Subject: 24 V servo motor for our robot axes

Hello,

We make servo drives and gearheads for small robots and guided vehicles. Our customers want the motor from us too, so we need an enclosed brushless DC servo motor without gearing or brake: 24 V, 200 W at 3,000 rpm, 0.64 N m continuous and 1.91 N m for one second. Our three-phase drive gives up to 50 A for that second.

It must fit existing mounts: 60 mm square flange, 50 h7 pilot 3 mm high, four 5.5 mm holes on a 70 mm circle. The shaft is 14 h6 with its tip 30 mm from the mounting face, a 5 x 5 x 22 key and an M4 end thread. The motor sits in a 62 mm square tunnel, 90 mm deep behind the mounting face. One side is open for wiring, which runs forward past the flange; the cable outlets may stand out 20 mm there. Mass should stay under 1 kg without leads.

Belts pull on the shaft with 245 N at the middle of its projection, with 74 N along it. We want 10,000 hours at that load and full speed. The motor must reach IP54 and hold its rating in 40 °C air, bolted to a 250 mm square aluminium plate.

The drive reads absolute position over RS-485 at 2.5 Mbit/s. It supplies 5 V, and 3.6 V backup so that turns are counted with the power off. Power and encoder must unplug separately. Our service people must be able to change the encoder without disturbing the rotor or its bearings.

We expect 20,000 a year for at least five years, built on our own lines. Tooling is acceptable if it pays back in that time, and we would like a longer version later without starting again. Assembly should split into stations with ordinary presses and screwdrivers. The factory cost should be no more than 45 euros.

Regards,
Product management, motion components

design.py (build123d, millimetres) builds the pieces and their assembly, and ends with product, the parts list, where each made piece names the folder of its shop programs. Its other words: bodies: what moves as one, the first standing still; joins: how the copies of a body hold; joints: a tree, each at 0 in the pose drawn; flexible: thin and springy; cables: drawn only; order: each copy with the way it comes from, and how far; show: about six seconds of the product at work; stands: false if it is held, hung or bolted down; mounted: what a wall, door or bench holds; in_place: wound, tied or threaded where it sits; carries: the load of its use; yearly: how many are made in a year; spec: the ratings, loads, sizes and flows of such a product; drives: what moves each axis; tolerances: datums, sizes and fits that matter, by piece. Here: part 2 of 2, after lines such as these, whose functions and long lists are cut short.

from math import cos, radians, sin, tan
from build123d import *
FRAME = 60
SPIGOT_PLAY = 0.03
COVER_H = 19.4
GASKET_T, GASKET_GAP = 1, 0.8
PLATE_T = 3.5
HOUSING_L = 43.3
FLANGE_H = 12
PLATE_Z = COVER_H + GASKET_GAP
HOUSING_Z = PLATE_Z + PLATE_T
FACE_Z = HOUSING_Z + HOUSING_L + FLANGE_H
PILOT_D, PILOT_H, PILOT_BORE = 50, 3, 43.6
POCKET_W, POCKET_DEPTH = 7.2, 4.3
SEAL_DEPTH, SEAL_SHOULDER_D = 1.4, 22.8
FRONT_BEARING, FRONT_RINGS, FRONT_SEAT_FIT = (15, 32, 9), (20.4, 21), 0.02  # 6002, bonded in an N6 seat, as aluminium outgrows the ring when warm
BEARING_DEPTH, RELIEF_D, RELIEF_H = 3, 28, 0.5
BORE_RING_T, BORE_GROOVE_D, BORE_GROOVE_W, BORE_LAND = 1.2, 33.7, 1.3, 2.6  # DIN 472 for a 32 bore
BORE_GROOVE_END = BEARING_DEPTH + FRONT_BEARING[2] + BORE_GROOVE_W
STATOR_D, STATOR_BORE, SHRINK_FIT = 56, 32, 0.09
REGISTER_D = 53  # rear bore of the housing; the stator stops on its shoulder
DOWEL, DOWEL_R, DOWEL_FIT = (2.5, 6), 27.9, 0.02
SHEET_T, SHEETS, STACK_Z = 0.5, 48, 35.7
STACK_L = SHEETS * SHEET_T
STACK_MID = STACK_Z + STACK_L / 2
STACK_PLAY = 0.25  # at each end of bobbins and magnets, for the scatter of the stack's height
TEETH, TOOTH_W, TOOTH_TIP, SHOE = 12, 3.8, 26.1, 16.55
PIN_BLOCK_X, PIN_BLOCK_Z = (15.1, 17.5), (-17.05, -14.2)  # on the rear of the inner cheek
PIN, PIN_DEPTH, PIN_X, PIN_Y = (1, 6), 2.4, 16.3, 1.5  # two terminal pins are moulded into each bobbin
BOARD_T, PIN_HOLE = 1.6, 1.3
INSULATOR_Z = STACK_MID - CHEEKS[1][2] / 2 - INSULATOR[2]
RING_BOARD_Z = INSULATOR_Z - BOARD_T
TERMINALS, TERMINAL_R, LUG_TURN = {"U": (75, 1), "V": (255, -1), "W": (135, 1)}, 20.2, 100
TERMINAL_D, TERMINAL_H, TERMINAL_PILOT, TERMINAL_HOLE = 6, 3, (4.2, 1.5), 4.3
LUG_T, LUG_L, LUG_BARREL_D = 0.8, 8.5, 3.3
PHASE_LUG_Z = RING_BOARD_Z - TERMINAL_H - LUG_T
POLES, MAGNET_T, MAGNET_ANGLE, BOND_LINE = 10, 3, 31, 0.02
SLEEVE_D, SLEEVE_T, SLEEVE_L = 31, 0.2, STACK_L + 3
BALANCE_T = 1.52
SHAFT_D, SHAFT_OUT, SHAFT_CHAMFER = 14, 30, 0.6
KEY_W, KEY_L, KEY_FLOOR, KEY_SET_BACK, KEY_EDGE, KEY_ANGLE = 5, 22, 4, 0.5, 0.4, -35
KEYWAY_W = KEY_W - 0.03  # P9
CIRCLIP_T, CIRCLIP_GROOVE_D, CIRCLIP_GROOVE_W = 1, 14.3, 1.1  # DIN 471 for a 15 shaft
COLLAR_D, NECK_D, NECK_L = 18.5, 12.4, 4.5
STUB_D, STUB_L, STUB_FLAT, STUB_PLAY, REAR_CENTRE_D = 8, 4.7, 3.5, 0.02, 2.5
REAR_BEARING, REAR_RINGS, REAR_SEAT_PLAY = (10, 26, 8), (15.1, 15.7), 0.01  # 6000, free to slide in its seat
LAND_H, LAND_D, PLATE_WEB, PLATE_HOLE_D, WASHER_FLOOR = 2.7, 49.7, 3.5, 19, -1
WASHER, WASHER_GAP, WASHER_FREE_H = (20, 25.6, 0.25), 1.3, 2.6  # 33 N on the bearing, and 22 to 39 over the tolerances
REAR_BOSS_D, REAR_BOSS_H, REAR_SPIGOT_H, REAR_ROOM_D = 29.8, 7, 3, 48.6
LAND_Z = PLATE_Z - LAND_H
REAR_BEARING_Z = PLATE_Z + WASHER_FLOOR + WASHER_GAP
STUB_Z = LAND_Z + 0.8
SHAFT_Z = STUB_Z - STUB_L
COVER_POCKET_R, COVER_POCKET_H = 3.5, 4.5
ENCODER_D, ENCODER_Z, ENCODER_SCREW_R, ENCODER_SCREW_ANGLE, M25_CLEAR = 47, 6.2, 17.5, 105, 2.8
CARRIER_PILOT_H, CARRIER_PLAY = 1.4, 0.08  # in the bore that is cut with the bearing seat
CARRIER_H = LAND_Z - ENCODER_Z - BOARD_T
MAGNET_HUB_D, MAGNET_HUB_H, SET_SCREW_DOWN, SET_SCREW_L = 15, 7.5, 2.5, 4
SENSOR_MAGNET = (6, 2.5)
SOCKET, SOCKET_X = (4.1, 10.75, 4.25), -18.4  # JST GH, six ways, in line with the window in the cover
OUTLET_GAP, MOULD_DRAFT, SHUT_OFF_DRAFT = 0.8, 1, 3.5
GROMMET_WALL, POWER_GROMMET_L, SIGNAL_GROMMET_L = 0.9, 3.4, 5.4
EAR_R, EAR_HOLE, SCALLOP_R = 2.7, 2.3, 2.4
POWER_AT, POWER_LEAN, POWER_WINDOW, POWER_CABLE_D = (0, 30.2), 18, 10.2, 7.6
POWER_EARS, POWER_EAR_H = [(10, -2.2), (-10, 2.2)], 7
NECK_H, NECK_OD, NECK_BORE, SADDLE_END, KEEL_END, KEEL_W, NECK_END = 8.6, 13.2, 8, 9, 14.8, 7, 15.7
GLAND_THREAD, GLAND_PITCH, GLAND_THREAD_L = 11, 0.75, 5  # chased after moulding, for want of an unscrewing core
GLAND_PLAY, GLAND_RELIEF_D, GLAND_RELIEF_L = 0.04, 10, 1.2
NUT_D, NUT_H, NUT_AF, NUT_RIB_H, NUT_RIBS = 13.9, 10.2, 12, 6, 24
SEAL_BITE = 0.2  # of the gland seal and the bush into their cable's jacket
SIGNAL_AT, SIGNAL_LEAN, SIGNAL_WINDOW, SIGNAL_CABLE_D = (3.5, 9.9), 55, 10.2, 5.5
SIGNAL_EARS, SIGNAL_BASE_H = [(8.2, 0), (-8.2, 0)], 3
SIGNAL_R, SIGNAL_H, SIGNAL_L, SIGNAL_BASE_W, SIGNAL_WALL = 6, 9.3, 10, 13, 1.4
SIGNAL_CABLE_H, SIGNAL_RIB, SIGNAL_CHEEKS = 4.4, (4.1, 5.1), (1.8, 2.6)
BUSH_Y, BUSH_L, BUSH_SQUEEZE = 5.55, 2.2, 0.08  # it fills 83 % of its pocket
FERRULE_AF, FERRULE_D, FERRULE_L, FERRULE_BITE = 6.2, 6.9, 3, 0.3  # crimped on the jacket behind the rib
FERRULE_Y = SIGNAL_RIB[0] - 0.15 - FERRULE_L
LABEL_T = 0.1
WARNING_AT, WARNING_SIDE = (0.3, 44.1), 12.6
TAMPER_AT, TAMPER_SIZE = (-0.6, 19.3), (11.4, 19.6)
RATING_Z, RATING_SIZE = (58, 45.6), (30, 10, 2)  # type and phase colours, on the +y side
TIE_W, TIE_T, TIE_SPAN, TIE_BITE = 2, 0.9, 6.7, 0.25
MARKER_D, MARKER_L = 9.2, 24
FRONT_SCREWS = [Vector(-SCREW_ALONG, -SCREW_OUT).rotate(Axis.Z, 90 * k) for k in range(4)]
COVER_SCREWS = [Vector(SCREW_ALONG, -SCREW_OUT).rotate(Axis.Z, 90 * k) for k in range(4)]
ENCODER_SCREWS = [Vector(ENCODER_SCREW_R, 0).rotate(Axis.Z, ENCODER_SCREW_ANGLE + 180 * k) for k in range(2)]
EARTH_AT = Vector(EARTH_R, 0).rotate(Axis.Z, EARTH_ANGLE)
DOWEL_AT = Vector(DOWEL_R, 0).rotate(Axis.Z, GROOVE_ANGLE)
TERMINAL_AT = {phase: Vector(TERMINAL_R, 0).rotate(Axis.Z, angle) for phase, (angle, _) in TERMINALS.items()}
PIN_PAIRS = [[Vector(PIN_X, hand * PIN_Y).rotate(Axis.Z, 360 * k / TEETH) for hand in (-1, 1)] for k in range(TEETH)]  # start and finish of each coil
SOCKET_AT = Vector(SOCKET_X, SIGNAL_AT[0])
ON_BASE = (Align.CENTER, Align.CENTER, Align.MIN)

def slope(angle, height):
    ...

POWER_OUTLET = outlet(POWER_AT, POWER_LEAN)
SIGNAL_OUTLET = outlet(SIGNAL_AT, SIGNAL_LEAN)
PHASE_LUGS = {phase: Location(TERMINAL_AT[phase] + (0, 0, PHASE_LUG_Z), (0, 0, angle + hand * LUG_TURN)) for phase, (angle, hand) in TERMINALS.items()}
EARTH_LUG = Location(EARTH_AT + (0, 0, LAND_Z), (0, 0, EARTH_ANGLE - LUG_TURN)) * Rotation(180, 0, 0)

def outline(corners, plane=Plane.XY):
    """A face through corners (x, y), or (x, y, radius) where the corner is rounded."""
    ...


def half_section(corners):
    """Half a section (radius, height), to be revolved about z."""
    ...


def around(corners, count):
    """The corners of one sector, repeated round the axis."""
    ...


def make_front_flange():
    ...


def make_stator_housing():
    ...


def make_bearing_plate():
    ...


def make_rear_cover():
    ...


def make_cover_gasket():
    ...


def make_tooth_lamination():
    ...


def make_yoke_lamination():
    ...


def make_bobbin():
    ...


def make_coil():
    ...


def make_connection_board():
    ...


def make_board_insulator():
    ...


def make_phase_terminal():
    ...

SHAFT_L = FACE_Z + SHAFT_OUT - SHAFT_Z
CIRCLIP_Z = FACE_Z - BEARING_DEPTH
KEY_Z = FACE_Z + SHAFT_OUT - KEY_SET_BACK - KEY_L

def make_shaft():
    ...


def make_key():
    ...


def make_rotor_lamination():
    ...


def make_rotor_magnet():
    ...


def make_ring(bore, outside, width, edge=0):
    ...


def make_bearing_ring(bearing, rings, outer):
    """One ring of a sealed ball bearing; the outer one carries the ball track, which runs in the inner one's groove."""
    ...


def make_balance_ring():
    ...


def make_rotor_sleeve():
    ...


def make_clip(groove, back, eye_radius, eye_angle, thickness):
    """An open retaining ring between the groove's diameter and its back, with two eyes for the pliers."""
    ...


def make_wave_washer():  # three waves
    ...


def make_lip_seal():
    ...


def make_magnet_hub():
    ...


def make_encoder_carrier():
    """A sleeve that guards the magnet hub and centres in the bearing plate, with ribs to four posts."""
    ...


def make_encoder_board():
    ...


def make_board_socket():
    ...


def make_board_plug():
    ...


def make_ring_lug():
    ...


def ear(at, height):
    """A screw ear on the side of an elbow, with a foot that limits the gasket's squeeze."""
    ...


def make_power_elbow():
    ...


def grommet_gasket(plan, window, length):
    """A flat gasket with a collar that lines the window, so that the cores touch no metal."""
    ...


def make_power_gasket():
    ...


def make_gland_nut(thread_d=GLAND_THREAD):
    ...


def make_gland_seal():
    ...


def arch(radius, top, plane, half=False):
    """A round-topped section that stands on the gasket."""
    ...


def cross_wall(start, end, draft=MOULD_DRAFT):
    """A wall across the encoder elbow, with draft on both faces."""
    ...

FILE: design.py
def signal_dome(wall):
    """The encoder elbow's hood; with a wall, the chamber inside it."""
    with BuildPart() as dome:
        extrude(arch(SIGNAL_R - wall, SIGNAL_H - wall, Plane.XZ), SIGNAL_L, dir=(0, 1, 0))
        revolve(arch(SIGNAL_R - wall, SIGNAL_H - wall, Plane.XZ, half=True).rotate(Axis.Z, 180), revolution_arc=180)
        add(cross_wall(SIGNAL_L - wall, SIGNAL_L + 1, SHUT_OFF_DRAFT), mode=Mode.SUBTRACT)
    return dome.part


def signal_room():
    """The chamber, the rib between ferrule and bush, two cheeks that keep the ferrule from turning, and the cable's way."""
    way, flat = SIGNAL_CABLE_D / 2 + 0.05, FERRULE_AF / 2 + 0.05
    lean = slope(MOULD_DRAFT, SIGNAL_H)
    with BuildPart() as room:
        add(signal_dome(SIGNAL_WALL))
        add(cross_wall(*SIGNAL_RIB), mode=Mode.SUBTRACT)
        gap = extrude(outline([(-flat - lean, 0), (flat + lean, 0), (flat, SIGNAL_H), (-flat, SIGNAL_H)], Plane.XZ), SIGNAL_L, dir=(0, 1, 0), mode=Mode.PRIVATE)
        add(cross_wall(*SIGNAL_CHEEKS) - gap, mode=Mode.SUBTRACT)
        extrude(arch(way, SIGNAL_CABLE_H + way, Plane.XZ), 2 * SIGNAL_L, dir=(0, 1, 0))
    return room.part


def signal_plan():
    half = SIGNAL_BASE_W / 2
    return [(-half, -half, half - 0.1), (half, -half, half - 0.1), (half, SIGNAL_L, 1), (-half, SIGNAL_L, 1)]


def make_encoder_elbow():
    with BuildPart() as elbow:
        extrude(outline(signal_plan(), Plane.XY.offset(OUTLET_GAP)), SIGNAL_BASE_H - OUTLET_GAP, taper=MOULD_DRAFT)
        add(cross_wall(SIGNAL_L, SIGNAL_L + 1, SHUT_OFF_DRAFT), mode=Mode.SUBTRACT)
        add(signal_dome(0))
        for at in SIGNAL_EARS:
            add(ear(at, SIGNAL_BASE_H))
        with Locations(*SIGNAL_EARS):
            Hole(EAR_HOLE / 2)
            with Locations((0, 0, SIGNAL_BASE_H)):
                Cone(SCALLOP_R, SCALLOP_R + 0.2, SIGNAL_H, align=ON_BASE, mode=Mode.SUBTRACT)
        Box(SIGNAL_BASE_W + 0.2, 2 * SIGNAL_L, OUTLET_GAP, align=ON_BASE, mode=Mode.SUBTRACT)
        add(signal_room(), mode=Mode.SUBTRACT)
    return elbow.part


def make_encoder_gasket():
    return grommet_gasket(outline(signal_plan()), SIGNAL_WINDOW, SIGNAL_GROMMET_L)


def make_encoder_bush():  # drawn into the elbow and the jacket by its squeeze
    with BuildPart() as bush:
        with BuildSketch():
            add(arch(SIGNAL_R - SIGNAL_WALL + BUSH_SQUEEZE, SIGNAL_H - SIGNAL_WALL + BUSH_SQUEEZE, Plane.XY))
            with Locations((0, SIGNAL_CABLE_H)):
                Circle(SIGNAL_CABLE_D / 2 - SEAL_BITE, mode=Mode.SUBTRACT)
        extrude(amount=BUSH_L)
    return bush.part


def make_ferrule():  # as crimped
    with BuildPart() as ferrule:
        with BuildSketch():
            RegularPolygon(FERRULE_AF / 2, 6, major_radius=False, rotation=30)
            Circle(FERRULE_D / 2, mode=Mode.INTERSECT)
            Circle(SIGNAL_CABLE_D / 2 - FERRULE_BITE, mode=Mode.SUBTRACT)
        extrude(amount=FERRULE_L)
    return ferrule.part


def make_rating_label():
    with BuildPart() as label:
        with BuildSketch():
            RectangleRounded(*RATING_SIZE)
        extrude(amount=LABEL_T)
    return label.part


def make_warning_label():
    with BuildPart() as label:
        extrude(outline(around([(-WARNING_SIDE / 2 / cos(radians(30)), 0, 0.8)], 3)), LABEL_T)
    return label.part


def make_tamper_seal():
    width, height = TAMPER_SIZE
    with BuildPart() as label:
        with BuildSketch():
            Rectangle(width, height)
            with GridLocations(width, height / 12, 2, 12):
                Circle(0.4, mode=Mode.SUBTRACT)
            with GridLocations(width / 7, height, 7, 2):
                Circle(0.4, mode=Mode.SUBTRACT)
        extrude(amount=LABEL_T)
    return label.part


def make_cable_tie():  # drawn tight into the jackets of both leads
    with BuildPart() as tie:
        for grow, mode in ((TIE_T - TIE_BITE, Mode.ADD), (-TIE_BITE, Mode.SUBTRACT)):
            with BuildSketch():
                with Locations((TIE_SPAN / 2 - 0.5, 0)):
                    SlotCenterToCenter(TIE_SPAN - 1, POWER_CABLE_D + 2 * grow)
            extrude(amount=TIE_W / 2, both=True, mode=mode)
        with Locations((TIE_SPAN + POWER_CABLE_D / 2 - 0.8, 0)):
            Box(3.2, 4, 4, align=(Align.MIN, Align.CENTER, Align.CENTER))
    return tie.part


def make_plug(columns, rows, pitch, length, cable):
    """A latching plug along x, with keyed pin shrouds and a boot for the cable."""
    width, height = columns * pitch + 1, rows * pitch + 1
    with BuildPart() as plug:
        Box(length / 2, width, height, align=(Align.MAX, Align.CENTER, Align.MIN))
        with BuildSketch(Plane.YZ.offset(-length / 2)):
            with Locations((0, height / 2)), GridLocations(pitch, pitch, columns, rows):
                Trapezoid(0.8 * pitch, 0.8 * pitch, 84)
                Circle(0.2 * pitch, mode=Mode.SUBTRACT)
        extrude(amount=-length / 2)
        latch = [(-1, height + 3), (-0.9 * length, height + 2.2), (-0.9 * length, height + 0.6), (-0.8 * length, height + 0.2), (-0.8 * length, height + 1.2),
                 (-0.45 * length, height + 1.2), (-0.45 * length, height), (-0.35 * length, height), (-0.35 * length, height + 1.4), (-1, height + 1.9)]
        extrude(outline(latch, Plane.XZ), 1.8, both=True)
        with Locations(Plane.YZ), Locations((0, height / 2)):
            Cone(height / 2, cable / 2 + 0.5, 10, align=ON_BASE)
    return plug.part


def screw_shank(size, length):
    tip = 0.12 * size
    return [(0, -length), (size / 2 - tip, -length), (size / 2, tip - length), (size / 2, 0)]


def make_cap_screw(length):  # ISO 4762 M3
    with BuildPart() as screw:
        revolve(half_section([*screw_shank(3, length), (2.75, 0), (2.75, 2.7), (2.5, 3), (0, 3)]))
        with BuildSketch(Plane.XY.offset(3)):
            RegularPolygon(1.25, 6, major_radius=False)
        extrude(amount=-1.65, mode=Mode.SUBTRACT)
    return screw.part


def make_pan_screw(size, length):  # ISO 7045
    head, height = {2: (4, 1.6), 2.5: (5, 2.1), 3: (5.6, 2.4)}[size]
    with BuildPart() as screw:
        revolve(half_section([*screw_shank(size, length), (head / 2, 0), (head / 2, height, 0.55 * height), (0, height)]))
        with BuildSketch(Plane.XY.offset(height)):
            Rectangle(size, size / 4)
            Rectangle(size / 4, size)
        extrude(amount=-0.6 * height, mode=Mode.SUBTRACT)
    return screw.part


def make_button_screw(length):  # ISO 7380 M3
    with BuildPart() as screw:
        revolve(half_section([*screw_shank(3, length), (2.85, 0), (2.85, 0.4), (2.1, 1.3, 2), (1.3, 1.65), (0, 1.65)]))
        with BuildSketch(Plane.XY.offset(1.65)):
            RegularPolygon(1, 6, major_radius=False)
        extrude(amount=-1.04, mode=Mode.SUBTRACT)
    return screw.part


def make_set_screw():  # ISO 4026 M3
    with BuildPart() as screw:
        revolve(half_section([*screw_shank(3, SET_SCREW_L), (0, 0)]))
        with BuildSketch():
            RegularPolygon(0.75, 6, major_radius=False)
        extrude(amount=-1.56, mode=Mode.SUBTRACT)
    return screw.part


# The leads
POWER_LEAD = [((-44.5, 11, 65), (-0.58, 0.1, 0.81)), ((-58, 12, 77.2), (-0.86, 0, 0.51)), ((-73, 12, 81), (-1, 0, -0.1)), ((-97, 12, 78.6), (-1, 0, -0.1)),
              ((-128, 6, 43), (-0.1, -0.15, -1)), ((-162, -4, 5.5), (-1, 0, 0))]
SIGNAL_LEAD = [((-35.5, 20.5, 32), (-0.08, 0.1, 1)), ((-38.5, 20, 50), (-0.25, -0.1, 1)), ((-45.6, 17.5, 63.6), (-0.6, -0.1, 0.8)), ((-64.5, 17, 74.2), (-1, 0, 0.22)),
               ((-80, 17.5, 74), (-1, 0.05, -0.12)), ((-116, 24, 38), (-0.15, 0.1, -1)), ((-150, 28, 3.5), (-1, 0, 0))]

if __name__ == "__main__":
    at = lambda z, place=Vector(), flip=0: Location((place.X, place.Y, z), (flip, 0, 0))
    turned = lambda z, angle: Location((0, 0, z), (0, 0, angle))
    rotor = lambda z, angle=0: turned(z, KEY_ANGLE + angle)
    power, signal = POWER_OUTLET.location, SIGNAL_OUTLET.location
    on_neck = lambda y: power * Location((0, y, NECK_H), (-90, 0, 0))
    on_front = lambda x, z: Location((x, -FRAME / 2, z), (90, 0, 0))
    sheets = [STACK_Z + k * SHEET_T for k in range(SHEETS)]
    teeth = [turned(STACK_MID, 360 * k / TEETH) for k in range(TEETH)]
    front_bearing_z = CIRCLIP_Z - FRONT_BEARING[2]
    hub_z, board_top = STUB_Z - MAGNET_HUB_H, ENCODER_Z + BOARD_T
    on_lead = lambda y, z=0: signal * Location((0, y, z), (90, 0, 0))
    tie_plane = Plane(POWER_LEAD[0][0], x_dir=Vector(*POWER_LEAD[0][1]).cross(Vector(*SIGNAL_LEAD[2][0]) - Vector(*POWER_LEAD[0][0])).cross(Vector(*POWER_LEAD[0][1])), z_dir=POWER_LEAD[0][1])

    tooth, yoke, core = make_tooth_lamination(), make_yoke_lamination(), make_rotor_lamination()
    bobbin, coil, magnet, balance = make_bobbin(), make_coil(), make_rotor_magnet(), make_balance_ring()
    pin, terminal, lug, rating_label = make_ring(0, *PIN, 0.25), make_phase_terminal(), make_ring_lug(), make_rating_label()
    front_screw, plate_screw, cover_screw = make_cap_screw(14), make_cap_screw(10), make_cap_screw(25)
    encoder_screw, power_screw, signal_screw = make_pan_screw(2.5, 16), make_pan_screw(2, 10), make_pan_screw(2, 6)
    lug_screw = make_button_screw(5)

    assembly = Compound(children=[
        at(HOUSING_Z) * make_stator_housing(),  # Stator housing-1
        at(FACE_Z) * make_front_flange(),  # Front flange-1
        at(PLATE_Z) * make_bearing_plate(),  # Bearing plate-1
        at(COVER_H - (GASKET_T - GASKET_GAP) / 2) * make_cover_gasket(),  # Cover gasket-1
        at(0) * make_rear_cover(),  # Rear cover-1
        *[at(FACE_Z - POCKET_DEPTH, place) * front_screw for place in FRONT_SCREWS],  # Flange screw, thread lock
        *[at(PLATE_Z, place, 180) * plate_screw for place in FRONT_SCREWS],  # Plate screw, thread lock
        *[at(COVER_POCKET_H, place, 180) * cover_screw for place in COVER_SCREWS],  # Cover screw, thread lock
        *[at(z) * tooth for z in sheets],  # Tooth lamination
        *[at(z) * yoke for z in sheets],  # Yoke lamination
        *[place * bobbin for place in teeth],  # Bobbin
        *[place * coil for place in teeth],  # Stator coil
        *[at(STACK_MID + PIN_BLOCK_Z[0] + PIN_DEPTH, place, 180) * pin for pair in PIN_PAIRS for place in pair],  # Terminal pin
        at(INSULATOR_Z) * make_board_insulator(),  # Board insulator-1
        at(RING_BOARD_Z) * make_connection_board(),  # Connection board-1
        *[at(RING_BOARD_Z, place) * terminal for place in TERMINAL_AT.values()],  # Phase terminal
        *[place * lug for place in PHASE_LUGS.values()],  # Phase lug
        *[at(PHASE_LUG_Z, place, 180) * lug_screw for place in TERMINAL_AT.values()],  # Terminal screw, thread lock
        at(HOUSING_Z + REAR_SPIGOT_H - DOWEL[1], DOWEL_AT) * make_ring(0, *DOWEL, 0.2),  # Plate dowel-1
        rotor(SHAFT_Z) * make_shaft(),  # Shaft-1
        rotor(KEY_Z) * Location((KEY_FLOOR, 0, 0)) * make_key(),  # Key-1
        *[rotor(z) * core for z in sheets],  # Rotor lamination
        *[rotor(STACK_Z + STACK_PLAY, 360 * k / POLES) * magnet for k in range(POLES)],  # Rotor magnet
        *[rotor(z) * balance for z in (STACK_Z + STACK_L, STACK_Z - BALANCE_T)],  # Balance ring
        rotor(STACK_MID - SLEEVE_L / 2) * make_rotor_sleeve(),  # Rotor sleeve-1
        at(front_bearing_z) * make_bearing_ring(FRONT_BEARING, FRONT_RINGS, outer=False),  # Front bearing inner ring-1
        at(front_bearing_z) * make_bearing_ring(FRONT_BEARING, FRONT_RINGS, outer=True),  # Front bearing outer ring-1
        at(REAR_BEARING_Z) * make_bearing_ring(REAR_BEARING, REAR_RINGS, outer=False),  # Rear bearing inner ring-1
        at(REAR_BEARING_Z) * make_bearing_ring(REAR_BEARING, REAR_RINGS, outer=True),  # Rear bearing outer ring-1
        at(front_bearing_z - BORE_RING_T) * make_clip(BORE_GROOVE_D, 28, 13.6, 20, BORE_RING_T),  # Bore retaining ring-1
        at(CIRCLIP_Z) * make_clip(CIRCLIP_GROOVE_D, 18.6, 9.1, 14, CIRCLIP_T),  # Shaft circlip-1
        at(PLATE_Z + WASHER_FLOOR) * make_wave_washer(),  # Wave washer-1
        at(FACE_Z - SEAL_DEPTH) * make_lip_seal(),  # Lip seal-1
        rotor(hub_z) * make_magnet_hub(),  # Magnet hub-1
        rotor(hub_z) * make_ring(0, *SENSOR_MAGNET, 0.15),  # Encoder magnet-1
        rotor(STUB_Z - SET_SCREW_DOWN) * Location((STUB_FLAT + SET_SCREW_L, 0, 0), (0, 90, 0)) * make_set_screw(),  # Hub set screw, thread lock-1
        at(board_top) * make_encoder_carrier(),  # Encoder carrier-1
        at(ENCODER_Z) * make_encoder_board(),  # Encoder board-1
        *[at(ENCODER_Z, place, 180) * encoder_screw for place in ENCODER_SCREWS],  # Encoder screw, thread lock
        at(board_top, SOCKET_AT) * make_board_socket(),  # Board socket-1
        at(board_top, SOCKET_AT) * make_board_plug(),  # Board plug-1
        EARTH_LUG * lug,  # Earth lug-1
        at(LAND_Z - LUG_T, EARTH_AT, 180) * lug_screw,  # Earth screw, thread lock-1
        power * make_power_gasket(),  # Power gasket-1
        power * make_power_elbow(),  # Power elbow-1
        *[power * Location((*place, POWER_EAR_H)) * power_screw for place in POWER_EARS],  # Power elbow screw, thread lock
        on_neck(NECK_END + GLAND_THREAD_L) * make_gland_seal(),  # Gland seal-1
        on_neck(NECK_END) * make_gland_nut(),  # Gland nut-1
        signal * make_encoder_gasket(),  # Encoder gasket-1
        signal * make_encoder_elbow(),  # Encoder elbow-1
        on_lead(BUSH_Y + BUSH_L) * make_encoder_bush(),  # Encoder bush-1
        on_lead(FERRULE_Y + FERRULE_L, SIGNAL_CABLE_H) * make_ferrule(),  # Lead ferrule-1
        *[signal * Location((*place, SIGNAL_BASE_H)) * signal_screw for place in SIGNAL_EARS],  # Encoder elbow screw, thread lock
        on_front(*WARNING_AT) * make_warning_label(),  # Warning label-1
        on_front(*TAMPER_AT) * make_tamper_seal(),  # Tamper label-1
        *[Location((0, FRAME / 2, z), (-90, 0, 0)) * rating_label for z in RATING_Z],  # Rating label
        tie_plane.location * make_cable_tie(),  # Cable tie-1
        Plane(POWER_LEAD[2][0], z_dir=POWER_LEAD[2][1]).location * make_ring(POWER_CABLE_D, MARKER_D, MARKER_L, 0.4),  # Clear sleeve-1
        at(0, Vector(*POWER_LEAD[-1][0]) - Vector(10, 0)) * make_plug(4, 1, 10, 30, POWER_CABLE_D),  # Power plug-1
        at(0, Vector(*SIGNAL_LEAD[-1][0]) - Vector(10, 0)) * make_plug(4, 2, 3, 14, SIGNAL_CABLE_D),  # Encoder plug-1
    ])


def copies(name, count):
    return [f"{name}-{k + 1}" for k in range(count)]


def put(names, way, travel):
    return {"put": names if isinstance(names, list) else [names], "from": list(way), "travel": travel}


def stacked(names, way=(0, 0, 1), travel=5):
    return [{"put": names[:1]}, *[put(name, way, travel) for name in names[1:]]]


def run(*points, plane=Plane.XY):
    """Points and directions of a cable, given in that plane's frame."""
    return [["stator", list(plane.from_local_coords(place)), list((plane.from_local_coords(way) - plane.origin).normalized())] for place, way in points]


UP, DOWN, SIDE, FRONT, BACK = (0, 0, 1), (0, 0, -1), (-1, 0, 0), (0, -1, 0), (0, 1, 0)
TOOTH_SHEETS, YOKE_SHEETS, ROTOR_SHEETS = (copies(f"{name} lamination", SHEETS) for name in ("Tooth", "Yoke", "Rotor"))
BOBBINS, COILS, MAGNETS = copies("Bobbin", TEETH), copies("Stator coil", TEETH), copies("Rotor magnet", POLES)
PINS, PHASE_TERMINALS = copies("Terminal pin", 2 * TEETH), copies("Phase terminal", len(TERMINALS))
radial = lambda angle: (cos(radians(angle)), sin(radians(angle)), 0)


def into_lug(lug):
    """Place and direction of a core where it enters a lug's barrel."""
    plane = Plane(lug)
    return tuple(plane.from_local_coords((LUG_L, 0, LUG_BARREL_D / 2))), tuple(-plane.x_dir)


# Phase and earth cores: from the end of the jacket in the elbow's neck, through the window, to their lugs. U passes inside the terminal of W
JACKET_END = 8
POWER_CORES = [
    ("blue", (-1, 9.9), [((-33, 1.4, 28.6), (0.9, -0.2, -0.2)), ((-20.5, 3, 24.7), (1, 0.5, -1)), ((-11.8, 11.9, 22.5), (0.5, 0.9, -0.2)), into_lug(PHASE_LUGS["U"])]),
    ("red", (1.5, 7.4), [((-32.5, -2.2, 30.6), (1.1, -0.3, -0.2)), ((-21.7, -3.6, 26), (1, -0.85, -1)), into_lug(PHASE_LUGS["V"])]),
    ("black", (-1.5, 7.4), [((-33.4, 0.5, 31.3), (1.2, -0.3, -0.4)), ((-24.9, 3.5, 27.9), (1, 0.5, -1.1)), into_lug(PHASE_LUGS["W"])]),
    ("#8fb51e", (1, 9.9), [((-32.9, -1.2, 28.6), (1, -0.1, -0.1)), ((-20.6, 0.5, 22.3), (0.2, 0.1, -1)), ((-19.5, -2.1, 16.7), (0.2, -0.9, -0.5)), into_lug(EARTH_LUG)])]
# Encoder cores: from the end of the jacket in the small elbow to the plug on the board
SIGNAL_CORES = [(colour, (0.95 * (k % 3 - 1), SIGNAL_CABLE_H + 0.95 * (k // 3 - 0.5)), 1.25 * (2.5 - k))
                for k, colour in enumerate(("red", "black", "blue", "white", "orange", "brown"))]
PLUG_BACK = SOCKET_X + SOCKET[0] / 2 - 6.7

product = {
    "name": "Low-voltage brushless servo motor, 60 mm frame, 24 V 200 W",
    "yearly": 20000,
    "pieces": {
        "Stator housing": {"folder": "stator_housing", "material": "aluminium 6063-T6", "finish": "#0c0c0e anodised"},
        "Front flange": {"folder": "front_flange", "material": "aluminium A380", "finish": "#141418 paint"},  # mounting face and pilot are masked and stay bright
        "Bearing plate": {"folder": "bearing_plate", "material": "aluminium A380", "finish": "#141418 paint"},
        "Rear cover": {"folder": "rear_cover", "material": "aluminium A380", "finish": "#141418 paint"},
        "Cover gasket": {"folder": "cover_gasket", "material": "silicone", "finish": "#b0202c rubber"},  # moulded: its webs are too narrow for a steel-rule die
        "Shaft": {"folder": "shaft", "material": "steel C45", "finish": "steel"},
        "Tooth lamination": {"folder": "tooth_lamination", "material": "electrical steel M400-50A", "finish": "steel"},
        "Yoke lamination": {"folder": "yoke_lamination", "material": "electrical steel M400-50A", "finish": "steel"},
        "Rotor lamination": {"folder": "rotor_lamination", "material": "electrical steel M400-50A", "finish": "steel"},
        "Bobbin": {"folder": "bobbin", "material": "PPS-GF40", "finish": "black plastic"},
        "Stator coil": {"folder": "stator_coil", "material": "copper", "finish": "copper", "flexible": True},  # enamelled wire, limp while it is wound and rigid once varnished
        "Connection board": {"folder": "connection_board", "material": "FR4", "finish": "green plastic"},
        "Board insulator": {"folder": "board_insulator", "material": "polyimide", "finish": "#b8741a plastic"},
        "Balance ring": {"folder": "balance_ring", "material": "brass C260", "finish": "brass"},
        "Rotor sleeve": {"folder": "rotor_sleeve", "material": "stainless steel 304", "finish": "stainless steel"},
        "Magnet hub": {"folder": "magnet_hub", "material": "brass C360", "finish": "brass"},
        "Encoder carrier": {"folder": "encoder_carrier", "material": "PBT-GF30", "finish": "black plastic"},
        "Encoder board": {"folder": "encoder_board", "material": "FR4", "finish": "green plastic"},
        "Power elbow": {"folder": "power_elbow", "material": "PA6-GF30", "finish": "#17181c plastic",
                        "threads": [{"male": True, "d": GLAND_THREAD, "pitch": GLAND_PITCH, "from": [0, NECK_END + GLAND_RELIEF_L, NECK_H], "to": [0, NECK_END + GLAND_THREAD_L, NECK_H]}]},
        "Gland nut": {"folder": "gland_nut", "material": "PA6", "finish": "#17181c plastic",
                      "threads": [{"male": False, "d": GLAND_THREAD, "pitch": GLAND_PITCH, "from": [0, 0, 0], "to": [0, 0, GLAND_THREAD_L + GLAND_PITCH]}]},
        "Gland seal": {"folder": "gland_seal", "material": "rubber NBR", "finish": "black rubber"},
        "Power gasket": {"folder": "power_gasket", "material": "rubber NBR", "finish": "black rubber"},
        "Encoder elbow": {"folder": "encoder_elbow", "material": "PA6-GF30", "finish": "#17181c plastic"},
        "Encoder gasket": {"folder": "encoder_gasket", "material": "rubber NBR", "finish": "black rubber"},
        "Encoder bush": {"folder": "encoder_bush", "material": "rubber NBR", "finish": "black rubber"},
        "Rotor magnet": {"bought": "arc magnet, sintered NdFeB N48SH, 23.5 x 7.4 x 3", "material": "NdFeB", "finish": "nickel", "grams": 3.9},
        "Encoder magnet": {"bought": "MAGNET 6x2.5"},  # an SH grade, magnetised across its diameter
        "Key": {"bought": "parallel key DIN 6885, 5 x 5 x 22, one end round", "material": "steel C45", "finish": "steel"},
        # Both bearings have C3 clearance and are sealed and greased for life; balls and seals are drawn as part of the outer ring
        "Front bearing inner ring": {"bought": "BEARING 6002"},
        "Front bearing outer ring": {"bought": "BEARING 6002"},
        "Rear bearing inner ring": {"bought": "BEARING 6000"},
        "Rear bearing outer ring": {"bought": "BEARING 6000"},
        "Bore retaining ring": {"bought": "retaining ring DIN 472, 32 x 1.2", "material": "spring steel", "finish": "blackened steel", "flexible": True},
        "Shaft circlip": {"bought": "circlip DIN 471, 15 x 1", "material": "spring steel", "finish": "blackened steel", "flexible": True},
        "Wave washer": {"bought": f"wave spring washer for a 26 bearing, 25.6 x 20 x 0.25, free height {WASHER_FREE_H}", "material": "spring steel", "finish": "blackened steel", "flexible": True},
        "Lip seal": {"bought": "rotary shaft seal 15 x 24 x 4, NBR", "material": "rubber NBR", "finish": "black rubber", "grams": 2},
        "Flange screw, thread lock": {"bought": "ISO4762 M3x14", "finish": "blackened steel"},
        "Plate screw, thread lock": {"bought": "ISO4762 M3x10", "finish": "blackened steel"},
        "Cover screw, thread lock": {"bought": "ISO4762 M3x25", "finish": "blackened steel"},
        "Hub set screw, thread lock": {"bought": "ISO4026 M3x4"},
        "Encoder screw, thread lock": {"bought": "ISO7045 M2.5x16"},
        "Earth screw, thread lock": {"bought": "ISO7380 M3x5", "finish": "zinc steel"},
        "Terminal screw, thread lock": {"bought": "ISO7380 M3x5", "finish": "zinc steel"},
        "Plate dowel": {"bought": "ISO2338 2.5x6"},
        "Power elbow screw, thread lock": {"bought": "ISO7045 M2x10", "finish": "nickel"},
        "Encoder elbow screw, thread lock": {"bought": "ISO7045 M2x6", "finish": "nickel"},
        "Earth lug": {"bought": "crimp ring terminal M3, 1.5 mm2", "material": "copper", "finish": "tin"},
        "Phase lug": {"bought": "crimp ring terminal M3, 1.5 mm2", "material": "copper", "finish": "tin"},  # a shrink sleeve covers its barrel
        "Phase terminal": {"bought": "solder-in power terminal M3, 6 x 3, tinned brass, 50 A", "material": "brass C360", "finish": "tin",
                           "threads": [{"male": False, "d": 3, "pitch": 0.5, "from": [0, 0, -TERMINAL_H], "to": [0, 0, TERMINAL_PILOT[1]]}]},
        "Terminal pin": {"bought": "bobbin terminal pin 1 x 6, tinned copper", "material": "copper", "finish": "tin"},
        "Lead ferrule": {"bought": "hexagon crimp ferrule for a 5.5 jacket, 3 long, tinned brass", "material": "brass C260", "finish": "tin"},
        "Board socket": {"bought": "socket JST SM06B-GHS-TB, 6 ways, keyed, 1 A", "material": "PA6", "finish": "white plastic", "grams": 0.3},
        "Board plug": {"bought": "plug JST GHR-06V-S, 6 ways, keyed, latching, 1 A", "material": "PA6", "finish": "white plastic", "grams": 0.2},
        "Power plug": {"bought": "plug Molex Mini-Fit Sr., 4 ways, keyed, latching, 50 A", "material": "PA6", "finish": "black plastic", "grams": 18},
        "Encoder plug": {"bought": "plug Molex Micro-Fit 3.0, 8 ways, keyed, latching, 5 A", "material": "PA6", "finish": "black plastic", "grams": 2.5},
        "Cable tie": {"bought": "cable tie 2 x 80", "material": "PA6", "finish": "black plastic", "flexible": True},
        "Clear sleeve": {"bought": "clear heat-shrink sleeve 9.5 x 24", "material": "PVC", "finish": "clear"},
        "Warning label": {"bought": "self-adhesive hot-surface label, ISO 7010 W017", "material": "PET", "finish": "#e6dc28 plastic"},
        "Rating label": {"bought": "self-adhesive polyester label 30 x 10", "material": "PET", "finish": "white plastic"},
        "Tamper label": {"bought": "self-adhesive tamper-evident label 11 x 20", "material": "PET", "finish": "#c8d0e0 plastic"}},
    "bodies": {"stator": ["Stator housing-1"],
               "rotor": ["Shaft-1", "Key-1", *ROTOR_SHEETS, *MAGNETS, "Balance ring-1", "Balance ring-2", "Rotor sleeve-1", "Front bearing inner ring-1",
                         "Rear bearing inner ring-1", "Shaft circlip-1", "Magnet hub-1", "Encoder magnet-1", "Hub set screw, thread lock-1"]},
    "joins": [
        *[[a, b, "glue"] for stack in (TOOTH_SHEETS, YOKE_SHEETS) for a, b in zip(stack, stack[1:])],  # bonding varnish on the strip
        # The housing is warmed to 150 C and shrunk on over retaining compound; the yoke's tab in its groove keeps the angle at any heat
        *[[sheet, "Stator housing-1", "press"] for sheet in YOKE_SHEETS],
        # The yoke is warmed to 200 C, drops over the teeth with 0.04 to spare at each tip, and shrinks onto them
        *[[tooth, yoke, "press"] for tooth, yoke in zip(TOOTH_SHEETS, YOKE_SHEETS)],
        *[[bobbin, TOOTH_SHEETS[SHEETS // 2], "glue"] for bobbin in BOBBINS],
        *[[coil, bobbin, "glue"] for coil, bobbin in zip(COILS, BOBBINS)],
        *[[BOBBINS[k // 2], pin, "overmould"] for k, pin in enumerate(PINS)],
        *[[pin, COILS[k // 2], "solder"] for k, pin in enumerate(PINS)],
        *[[piece, "Connection board-1", "solder"] for piece in (*PINS, *PHASE_TERMINALS)],
        ["Board insulator-1", "Connection board-1", "glue"], ["Plate dowel-1", "Bearing plate-1", "press"],
        *[[piece, "Shaft-1", "press"] for piece in (*ROTOR_SHEETS, "Balance ring-1", "Balance ring-2")],  # on the knurl
        # Epoxy also bonds each magnet to the core, across all of its sheets
        *[[piece, "Rotor sleeve-1", "glue"] for piece in (*MAGNETS, "Balance ring-1", "Balance ring-2")],
        # The inner rings (js5) are drawn at their nominal sizes. Retaining compound bonds both rings of the front bearing, so that it has no end play
        *[[piece, "Shaft-1", "press"] for piece in ("Key-1", "Front bearing inner ring-1", "Rear bearing inner ring-1")],
        ["Front bearing outer ring-1", "Front flange-1", "press"],
        ["Lip seal-1", "Front flange-1", "press"],  # its rubber case is sold oversize and drawn as fitted
        ["Bore retaining ring-1", "Front flange-1", "snap"], ["Shaft circlip-1", "Shaft-1", "snap"],
        ["Encoder magnet-1", "Magnet hub-1", "glue"], ["Board socket-1", "Encoder board-1", "solder"],
        ["Board plug-1", "Board socket-1", "press"],  # it is held by a latch that isn't drawn
        *[[label, "Stator housing-1", "glue"] for label in ("Warning label-1", *copies("Rating label", 2))],
        ["Tamper label-1", "Stator housing-1", "glue"]],  # it sticks to the bearing plate and the cover too
    "joints": [{"name": "shaft", "type": "hinge", "on": "stator", "moves": "rotor", "at": [0, 0, FACE_Z], "axis": [0, 0, 1]}],
    "drives": [{"joint": "shaft", "by": ["Stator coil-1", "Rotor magnet-1"], "rated": 0.64, "peak": 1.91, "speed": 18000, "brake": False}],

    # Supply: the outside drive takes 24 V DC and holds the fuse, the contactor and the stop button, which cut the three phases.
    # Phases U (blue), V (red), W (black): 24 V, 14.2 A rated and 44 A for 1 s; power plug and screw terminals of 50 A,
    # 1.5 mm2 cores (4 K warmer after a peak), connection board, 12 coils in star.
    # Earth (green-yellow): power plug, 1.5 mm2 core, ring lug on the bare rear face of the bearing plate; bare joint faces and the case screws carry it on.
    # Encoder: 5 V at 80 mA from the drive, an RS-485 pair at 2.5 Mbit/s and a monitored 3.6 V backup pair;
    # encoder plug, three screened pairs of 0.12 mm2, board plug.
    # The screen is earthed at the drive. The cores' stripped ends, and their slack for fitting, aren't drawn
    "cables": [
        {"d": POWER_CABLE_D, "finish": "#1a1c22 rubber",
         "through": run(((0, JACKET_END, NECK_H), (0, 1, 0)), ((0, NECK_END + NUT_H, NECK_H), (0, 1, 0)), plane=POWER_OUTLET) + run(*POWER_LEAD)},
        {"d": SIGNAL_CABLE_D, "finish": "#1a1c22 rubber",
         "through": run(((0, FERRULE_Y - 0.2, SIGNAL_CABLE_H), (0, 1, 0)), ((0, SIGNAL_L, SIGNAL_CABLE_H), (0, 1, 0)), plane=SIGNAL_OUTLET) + run(*SIGNAL_LEAD)},
        *[{"d": 2.1, "finish": f"{colour} plastic", "through": run(((x, JACKET_END, z), (0, -1, 0)), plane=POWER_OUTLET) + run(*way)} for colour, (x, z), way in POWER_CORES],
        *[{"d": 0.9, "finish": f"{colour} plastic",
           "through": run(((x, FERRULE_Y - 0.2, z), (0, -1, 0)), ((x, SIGNAL_CABLE_H - z - 2.7, 0.5), DOWN), plane=SIGNAL_OUTLET)
           + run(((PLUG_BACK, SIGNAL_AT[0] + y, SIGNAL_AT[1]), (1, 0, 0)))}
          for colour, (x, z), y in SIGNAL_CORES]],
    "order": [
        *[{"group": f"pole {k + 1}", "steps": [{"put": [BOBBINS[k]]}, put(PINS[2 * k:2 * k + 2], DOWN, 5), {"put": [COILS[k]], "in_place": "wound"}]} for k in range(TEETH)],
        {"group": "yoke", "steps": stacked(YOKE_SHEETS)},
        {"group": "wound stator", "steps": [*stacked(TOOTH_SHEETS), *[put(f"@pole {k + 1}", radial(360 * k / TEETH), 20) for k in range(TEETH)], put("@yoke", UP, 35)]},
        {"group": "connection board", "steps": [{"put": ["Connection board-1"]}, put(PHASE_TERMINALS, DOWN, 5), put("Board insulator-1", UP, 5)]},
        # The rotor's sheets are stacked on five pins, which line up their ribs, and pressed on as one pack
        {"group": "rotor", "steps": [
            {"put": ["Shaft-1"]}, *[put(name, DOWN, 50) for name in ("Balance ring-1", *ROTOR_SHEETS[::-1], "Balance ring-2")],
            *[put(MAGNETS[k], radial(KEY_ANGLE + 360 * k / POLES), 10) for k in range(POLES)], put("Rotor sleeve-1", DOWN, 50),
            put(["Rear bearing inner ring-1", "Rear bearing outer ring-1"], DOWN, 20)]},
        {"group": "front end", "steps": [
            {"put": ["Front flange-1"]}, put(["Front bearing inner ring-1", "Front bearing outer ring-1"], DOWN, 15), put("Bore retaining ring-1", DOWN, 5),
            put("@rotor", DOWN, 50), put("Shaft circlip-1", UP, 40)]},
        {"group": "rear end", "steps": [{"put": ["Bearing plate-1"]}, put("Plate dowel-1", UP, 8), put("Wave washer-1", UP, 12)]},
        {"group": "magnet hub", "steps": [{"put": ["Magnet hub-1"]}, put("Encoder magnet-1", DOWN, 5)]},
        {"group": "encoder board", "steps": [{"put": ["Encoder board-1"]}, put("Board socket-1", UP, 5)]},
        # Each lead comes made up: with its plugs or lugs, and with seals, gasket and ferrule (or elbow, nut and sleeve) threaded on. The earth lug
        # is drawn through the bearing plate as this closes. Here those pieces come in the order in which they are seated
        {"put": ["Stator housing-1"]}, put("@wound stator", UP, 50), put("@connection board", DOWN, 15),
        put("Power gasket-1", SIDE, 8), put("Power elbow-1", SIDE, 15), put(copies("Power elbow screw, thread lock", 2), SIDE, 20),
        put(copies("Phase lug", 3), DOWN, 10), put(copies("Terminal screw, thread lock", 3), DOWN, 10),
        put("Gland seal-1", POWER_OUTLET.y_dir, 5), put("Gland nut-1", POWER_OUTLET.y_dir, 12),
        put("@front end", UP, 60), put(copies("Flange screw, thread lock", 4), UP, 20),
        put("@rear end", DOWN, 20), put(copies("Plate screw, thread lock", 4), DOWN, 15), put("Earth lug-1", DOWN, 10), put("Earth screw, thread lock-1", DOWN, 10),
        put("@magnet hub", DOWN, 10), put("Hub set screw, thread lock-1", radial(KEY_ANGLE), 6),
        put("Encoder carrier-1", DOWN, 15), put("@encoder board", DOWN, 10), put(copies("Encoder screw, thread lock", 2), DOWN, 20),
        put("Cover gasket-1", DOWN, 20), put("Rear cover-1", DOWN, 20), put(copies("Cover screw, thread lock", 4), DOWN, 30),
        put("Board plug-1", SIDE, 15), put("Encoder gasket-1", SIDE, 10), put(["Encoder bush-1", "Lead ferrule-1"], SIDE, 10),
        put("Encoder elbow-1", SIDE, 15), put(copies("Encoder elbow screw, thread lock", 2), SIDE, 15),
        put("Lip seal-1", UP, 35), put("Key-1", radial(KEY_ANGLE), 8), put(["Warning label-1", "Tamper label-1"], FRONT, 5), put(copies("Rating label", 2), BACK, 5),
        put("Clear sleeve-1", POWER_LEAD[2][1], 30), {"put": ["Cable tie-1"], "in_place": "tied"}, put(["Power plug-1", "Encoder plug-1"], SIDE, 15)],
    "show": [{"move": {"shaft": 90}, "seconds": 0.6}, {"move": {"shaft": 180}, "seconds": 0.6}, {"move": {"shaft": -180}, "seconds": 1.2},
             {"move": {"shaft": 1080}, "seconds": 2.6, "steady": True}, {"move": {"shaft": 720}, "seconds": 1}],
    "stands": False, "mounted": ["Front flange-1"],  # in use it is bolted on by its flange
    # Lengths are held from the faces that seat, so that the wave washer's gap stays between 1.1 and 1.75
    "tolerances": {
        "Shaft": {"general": "ISO 2768-mK", "datums": [[COLLAR_D / 2 - 1, 0, CIRCLIP_Z - FRONT_BEARING[2] - SHAFT_Z], [FRONT_BEARING[0] / 2, 0, CIRCLIP_Z - SHAFT_Z - 4]], "features": [
            {"at": [FRONT_BEARING[0] / 2, 0, CIRCLIP_Z - SHAFT_Z - 4], "size": "js5", "ra": 0.4},
            {"at": [REAR_BEARING[0] / 2, 0, REAR_BEARING_Z - SHAFT_Z + 4], "size": "js5", "position": 0.01, "ra": 0.4},
            {"at": [-SHAFT_D / 2, 0, SHAFT_L - 10], "size": "h6", "position": 0.02, "ra": 0.8},
            {"at": [(STUB_PLAY - STUB_D) / 2, 0, STUB_L / 2], "size": "js6", "position": 0.02},
            {"at": [REAR_BEARING[0] / 2 + 0.5, 0, REAR_BEARING_Z + REAR_BEARING[2] - SHAFT_Z], "place": 0.05},
            {"at": [CIRCLIP_GROOVE_D / 2 + 0.15, 0, CIRCLIP_Z + CIRCLIP_GROOVE_W - SHAFT_Z], "place": 0.05},
            {"at": [KEY_FLOOR + 1.5, 0, KEY_Z - SHAFT_Z + 0.1], "d": KEYWAY_W, "size": [-0.012, 0.018]}]},  # keyway 5 P9
        "Front flange": {"general": "ISO 2768-mK", "datums": [[FRAME / 2 - 1, 0, -FLANGE_H], [(STATOR_D - SPIGOT_PLAY) / 2, 0, -FLANGE_H - 1]], "features": [
            {"at": [PILOT_D / 2, 0, PILOT_H / 2], "size": "h7", "position": 0.04},
            {"at": [(FRONT_BEARING[1] - FRONT_SEAT_FIT) / 2, 0, -BEARING_DEPTH - 4], "size": [-0.008, 0.008], "position": 0.02, "ra": 1.6},  # 32 N6
            {"at": [(STATOR_D - SPIGOT_PLAY) / 2, 0, -FLANGE_H - 1], "size": "js7"},
            {"at": [RELIEF_D / 2 + 1, 0, -BEARING_DEPTH], "place": 0.04},
            {"at": [BORE_GROOVE_D / 2 - 0.4, 0, -BORE_GROOVE_END], "place": 0.04}]},
        "Stator housing": {"general": "ISO 2768-mK", "datums": [[0, FRAME / 2 - 1, HOUSING_L], [0, STATOR_D / 2, STACK_MID - HOUSING_Z]], "features": [
            {"at": [0, STATOR_D / 2, STACK_MID - HOUSING_Z], "size": "H7", "ra": 1.6},
            {"at": [0, REGISTER_D / 2, 2], "size": "H7", "position": 0.025},
            {"at": [0, FRAME / 2 - 1, 0], "place": 0.05}]},
        "Bearing plate": {"general": "ISO 2768-mK", "datums": [[0, FRAME / 2 - 1, PLATE_T], [0, (REGISTER_D - SPIGOT_PLAY) / 2, PLATE_T + 1]], "features": [
            {"at": [0, (REAR_BEARING[1] + REAR_SEAT_PLAY) / 2, PLATE_T], "size": [-0.005, 0.011], "position": 0.02, "ra": 0.8},  # 0.005 to 0.03 of play on the ring
            {"at": [0, (REGISTER_D - SPIGOT_PLAY) / 2, PLATE_T + 1], "size": "js7"},
            {"at": [0, PLATE_HOLE_D / 2, WASHER_FLOOR - 0.8], "size": "H8", "position": 0.02},
            {"at": [0, WASHER[0] / 2 + 1, WASHER_FLOOR], "place": 0.05},
            {"at": [0, LAND_D / 2 - 2, -LAND_H], "place": 0.05}]},
        "Magnet hub": {"general": "ISO 2768-mK", "features": [{"at": [-STUB_D / 2, 0, MAGNET_HUB_H - 2], "size": "H7"}]},
        "Encoder carrier": {"features": [{"at": [0, (PLATE_HOLE_D - CARRIER_PLAY) / 2, CARRIER_H + 0.5], "size": [-0.07, 0.07]}]}},
    "carries": [{"on": ["Shaft-1"], "newtons": 74}],
    # Sealant is wiped on the housing's two spigots and closes the earth core's way through the bearing plate
    "spec": {"grams": 850, "volts": 24, "watts": 200, "ip": 54, "rpm": 3000,
             "mates": [["Front flange-1", "PCD 70"], ["Shaft-1", "M4"]],
             "loads": [{"on": "Shaft-1", "newtons": 245, "way": [0, 1, 0], "at": [0, 0, FACE_Z + SHAFT_OUT / 2]}, {"joint": "shaft", "newton_metres": 1.91}]},
}
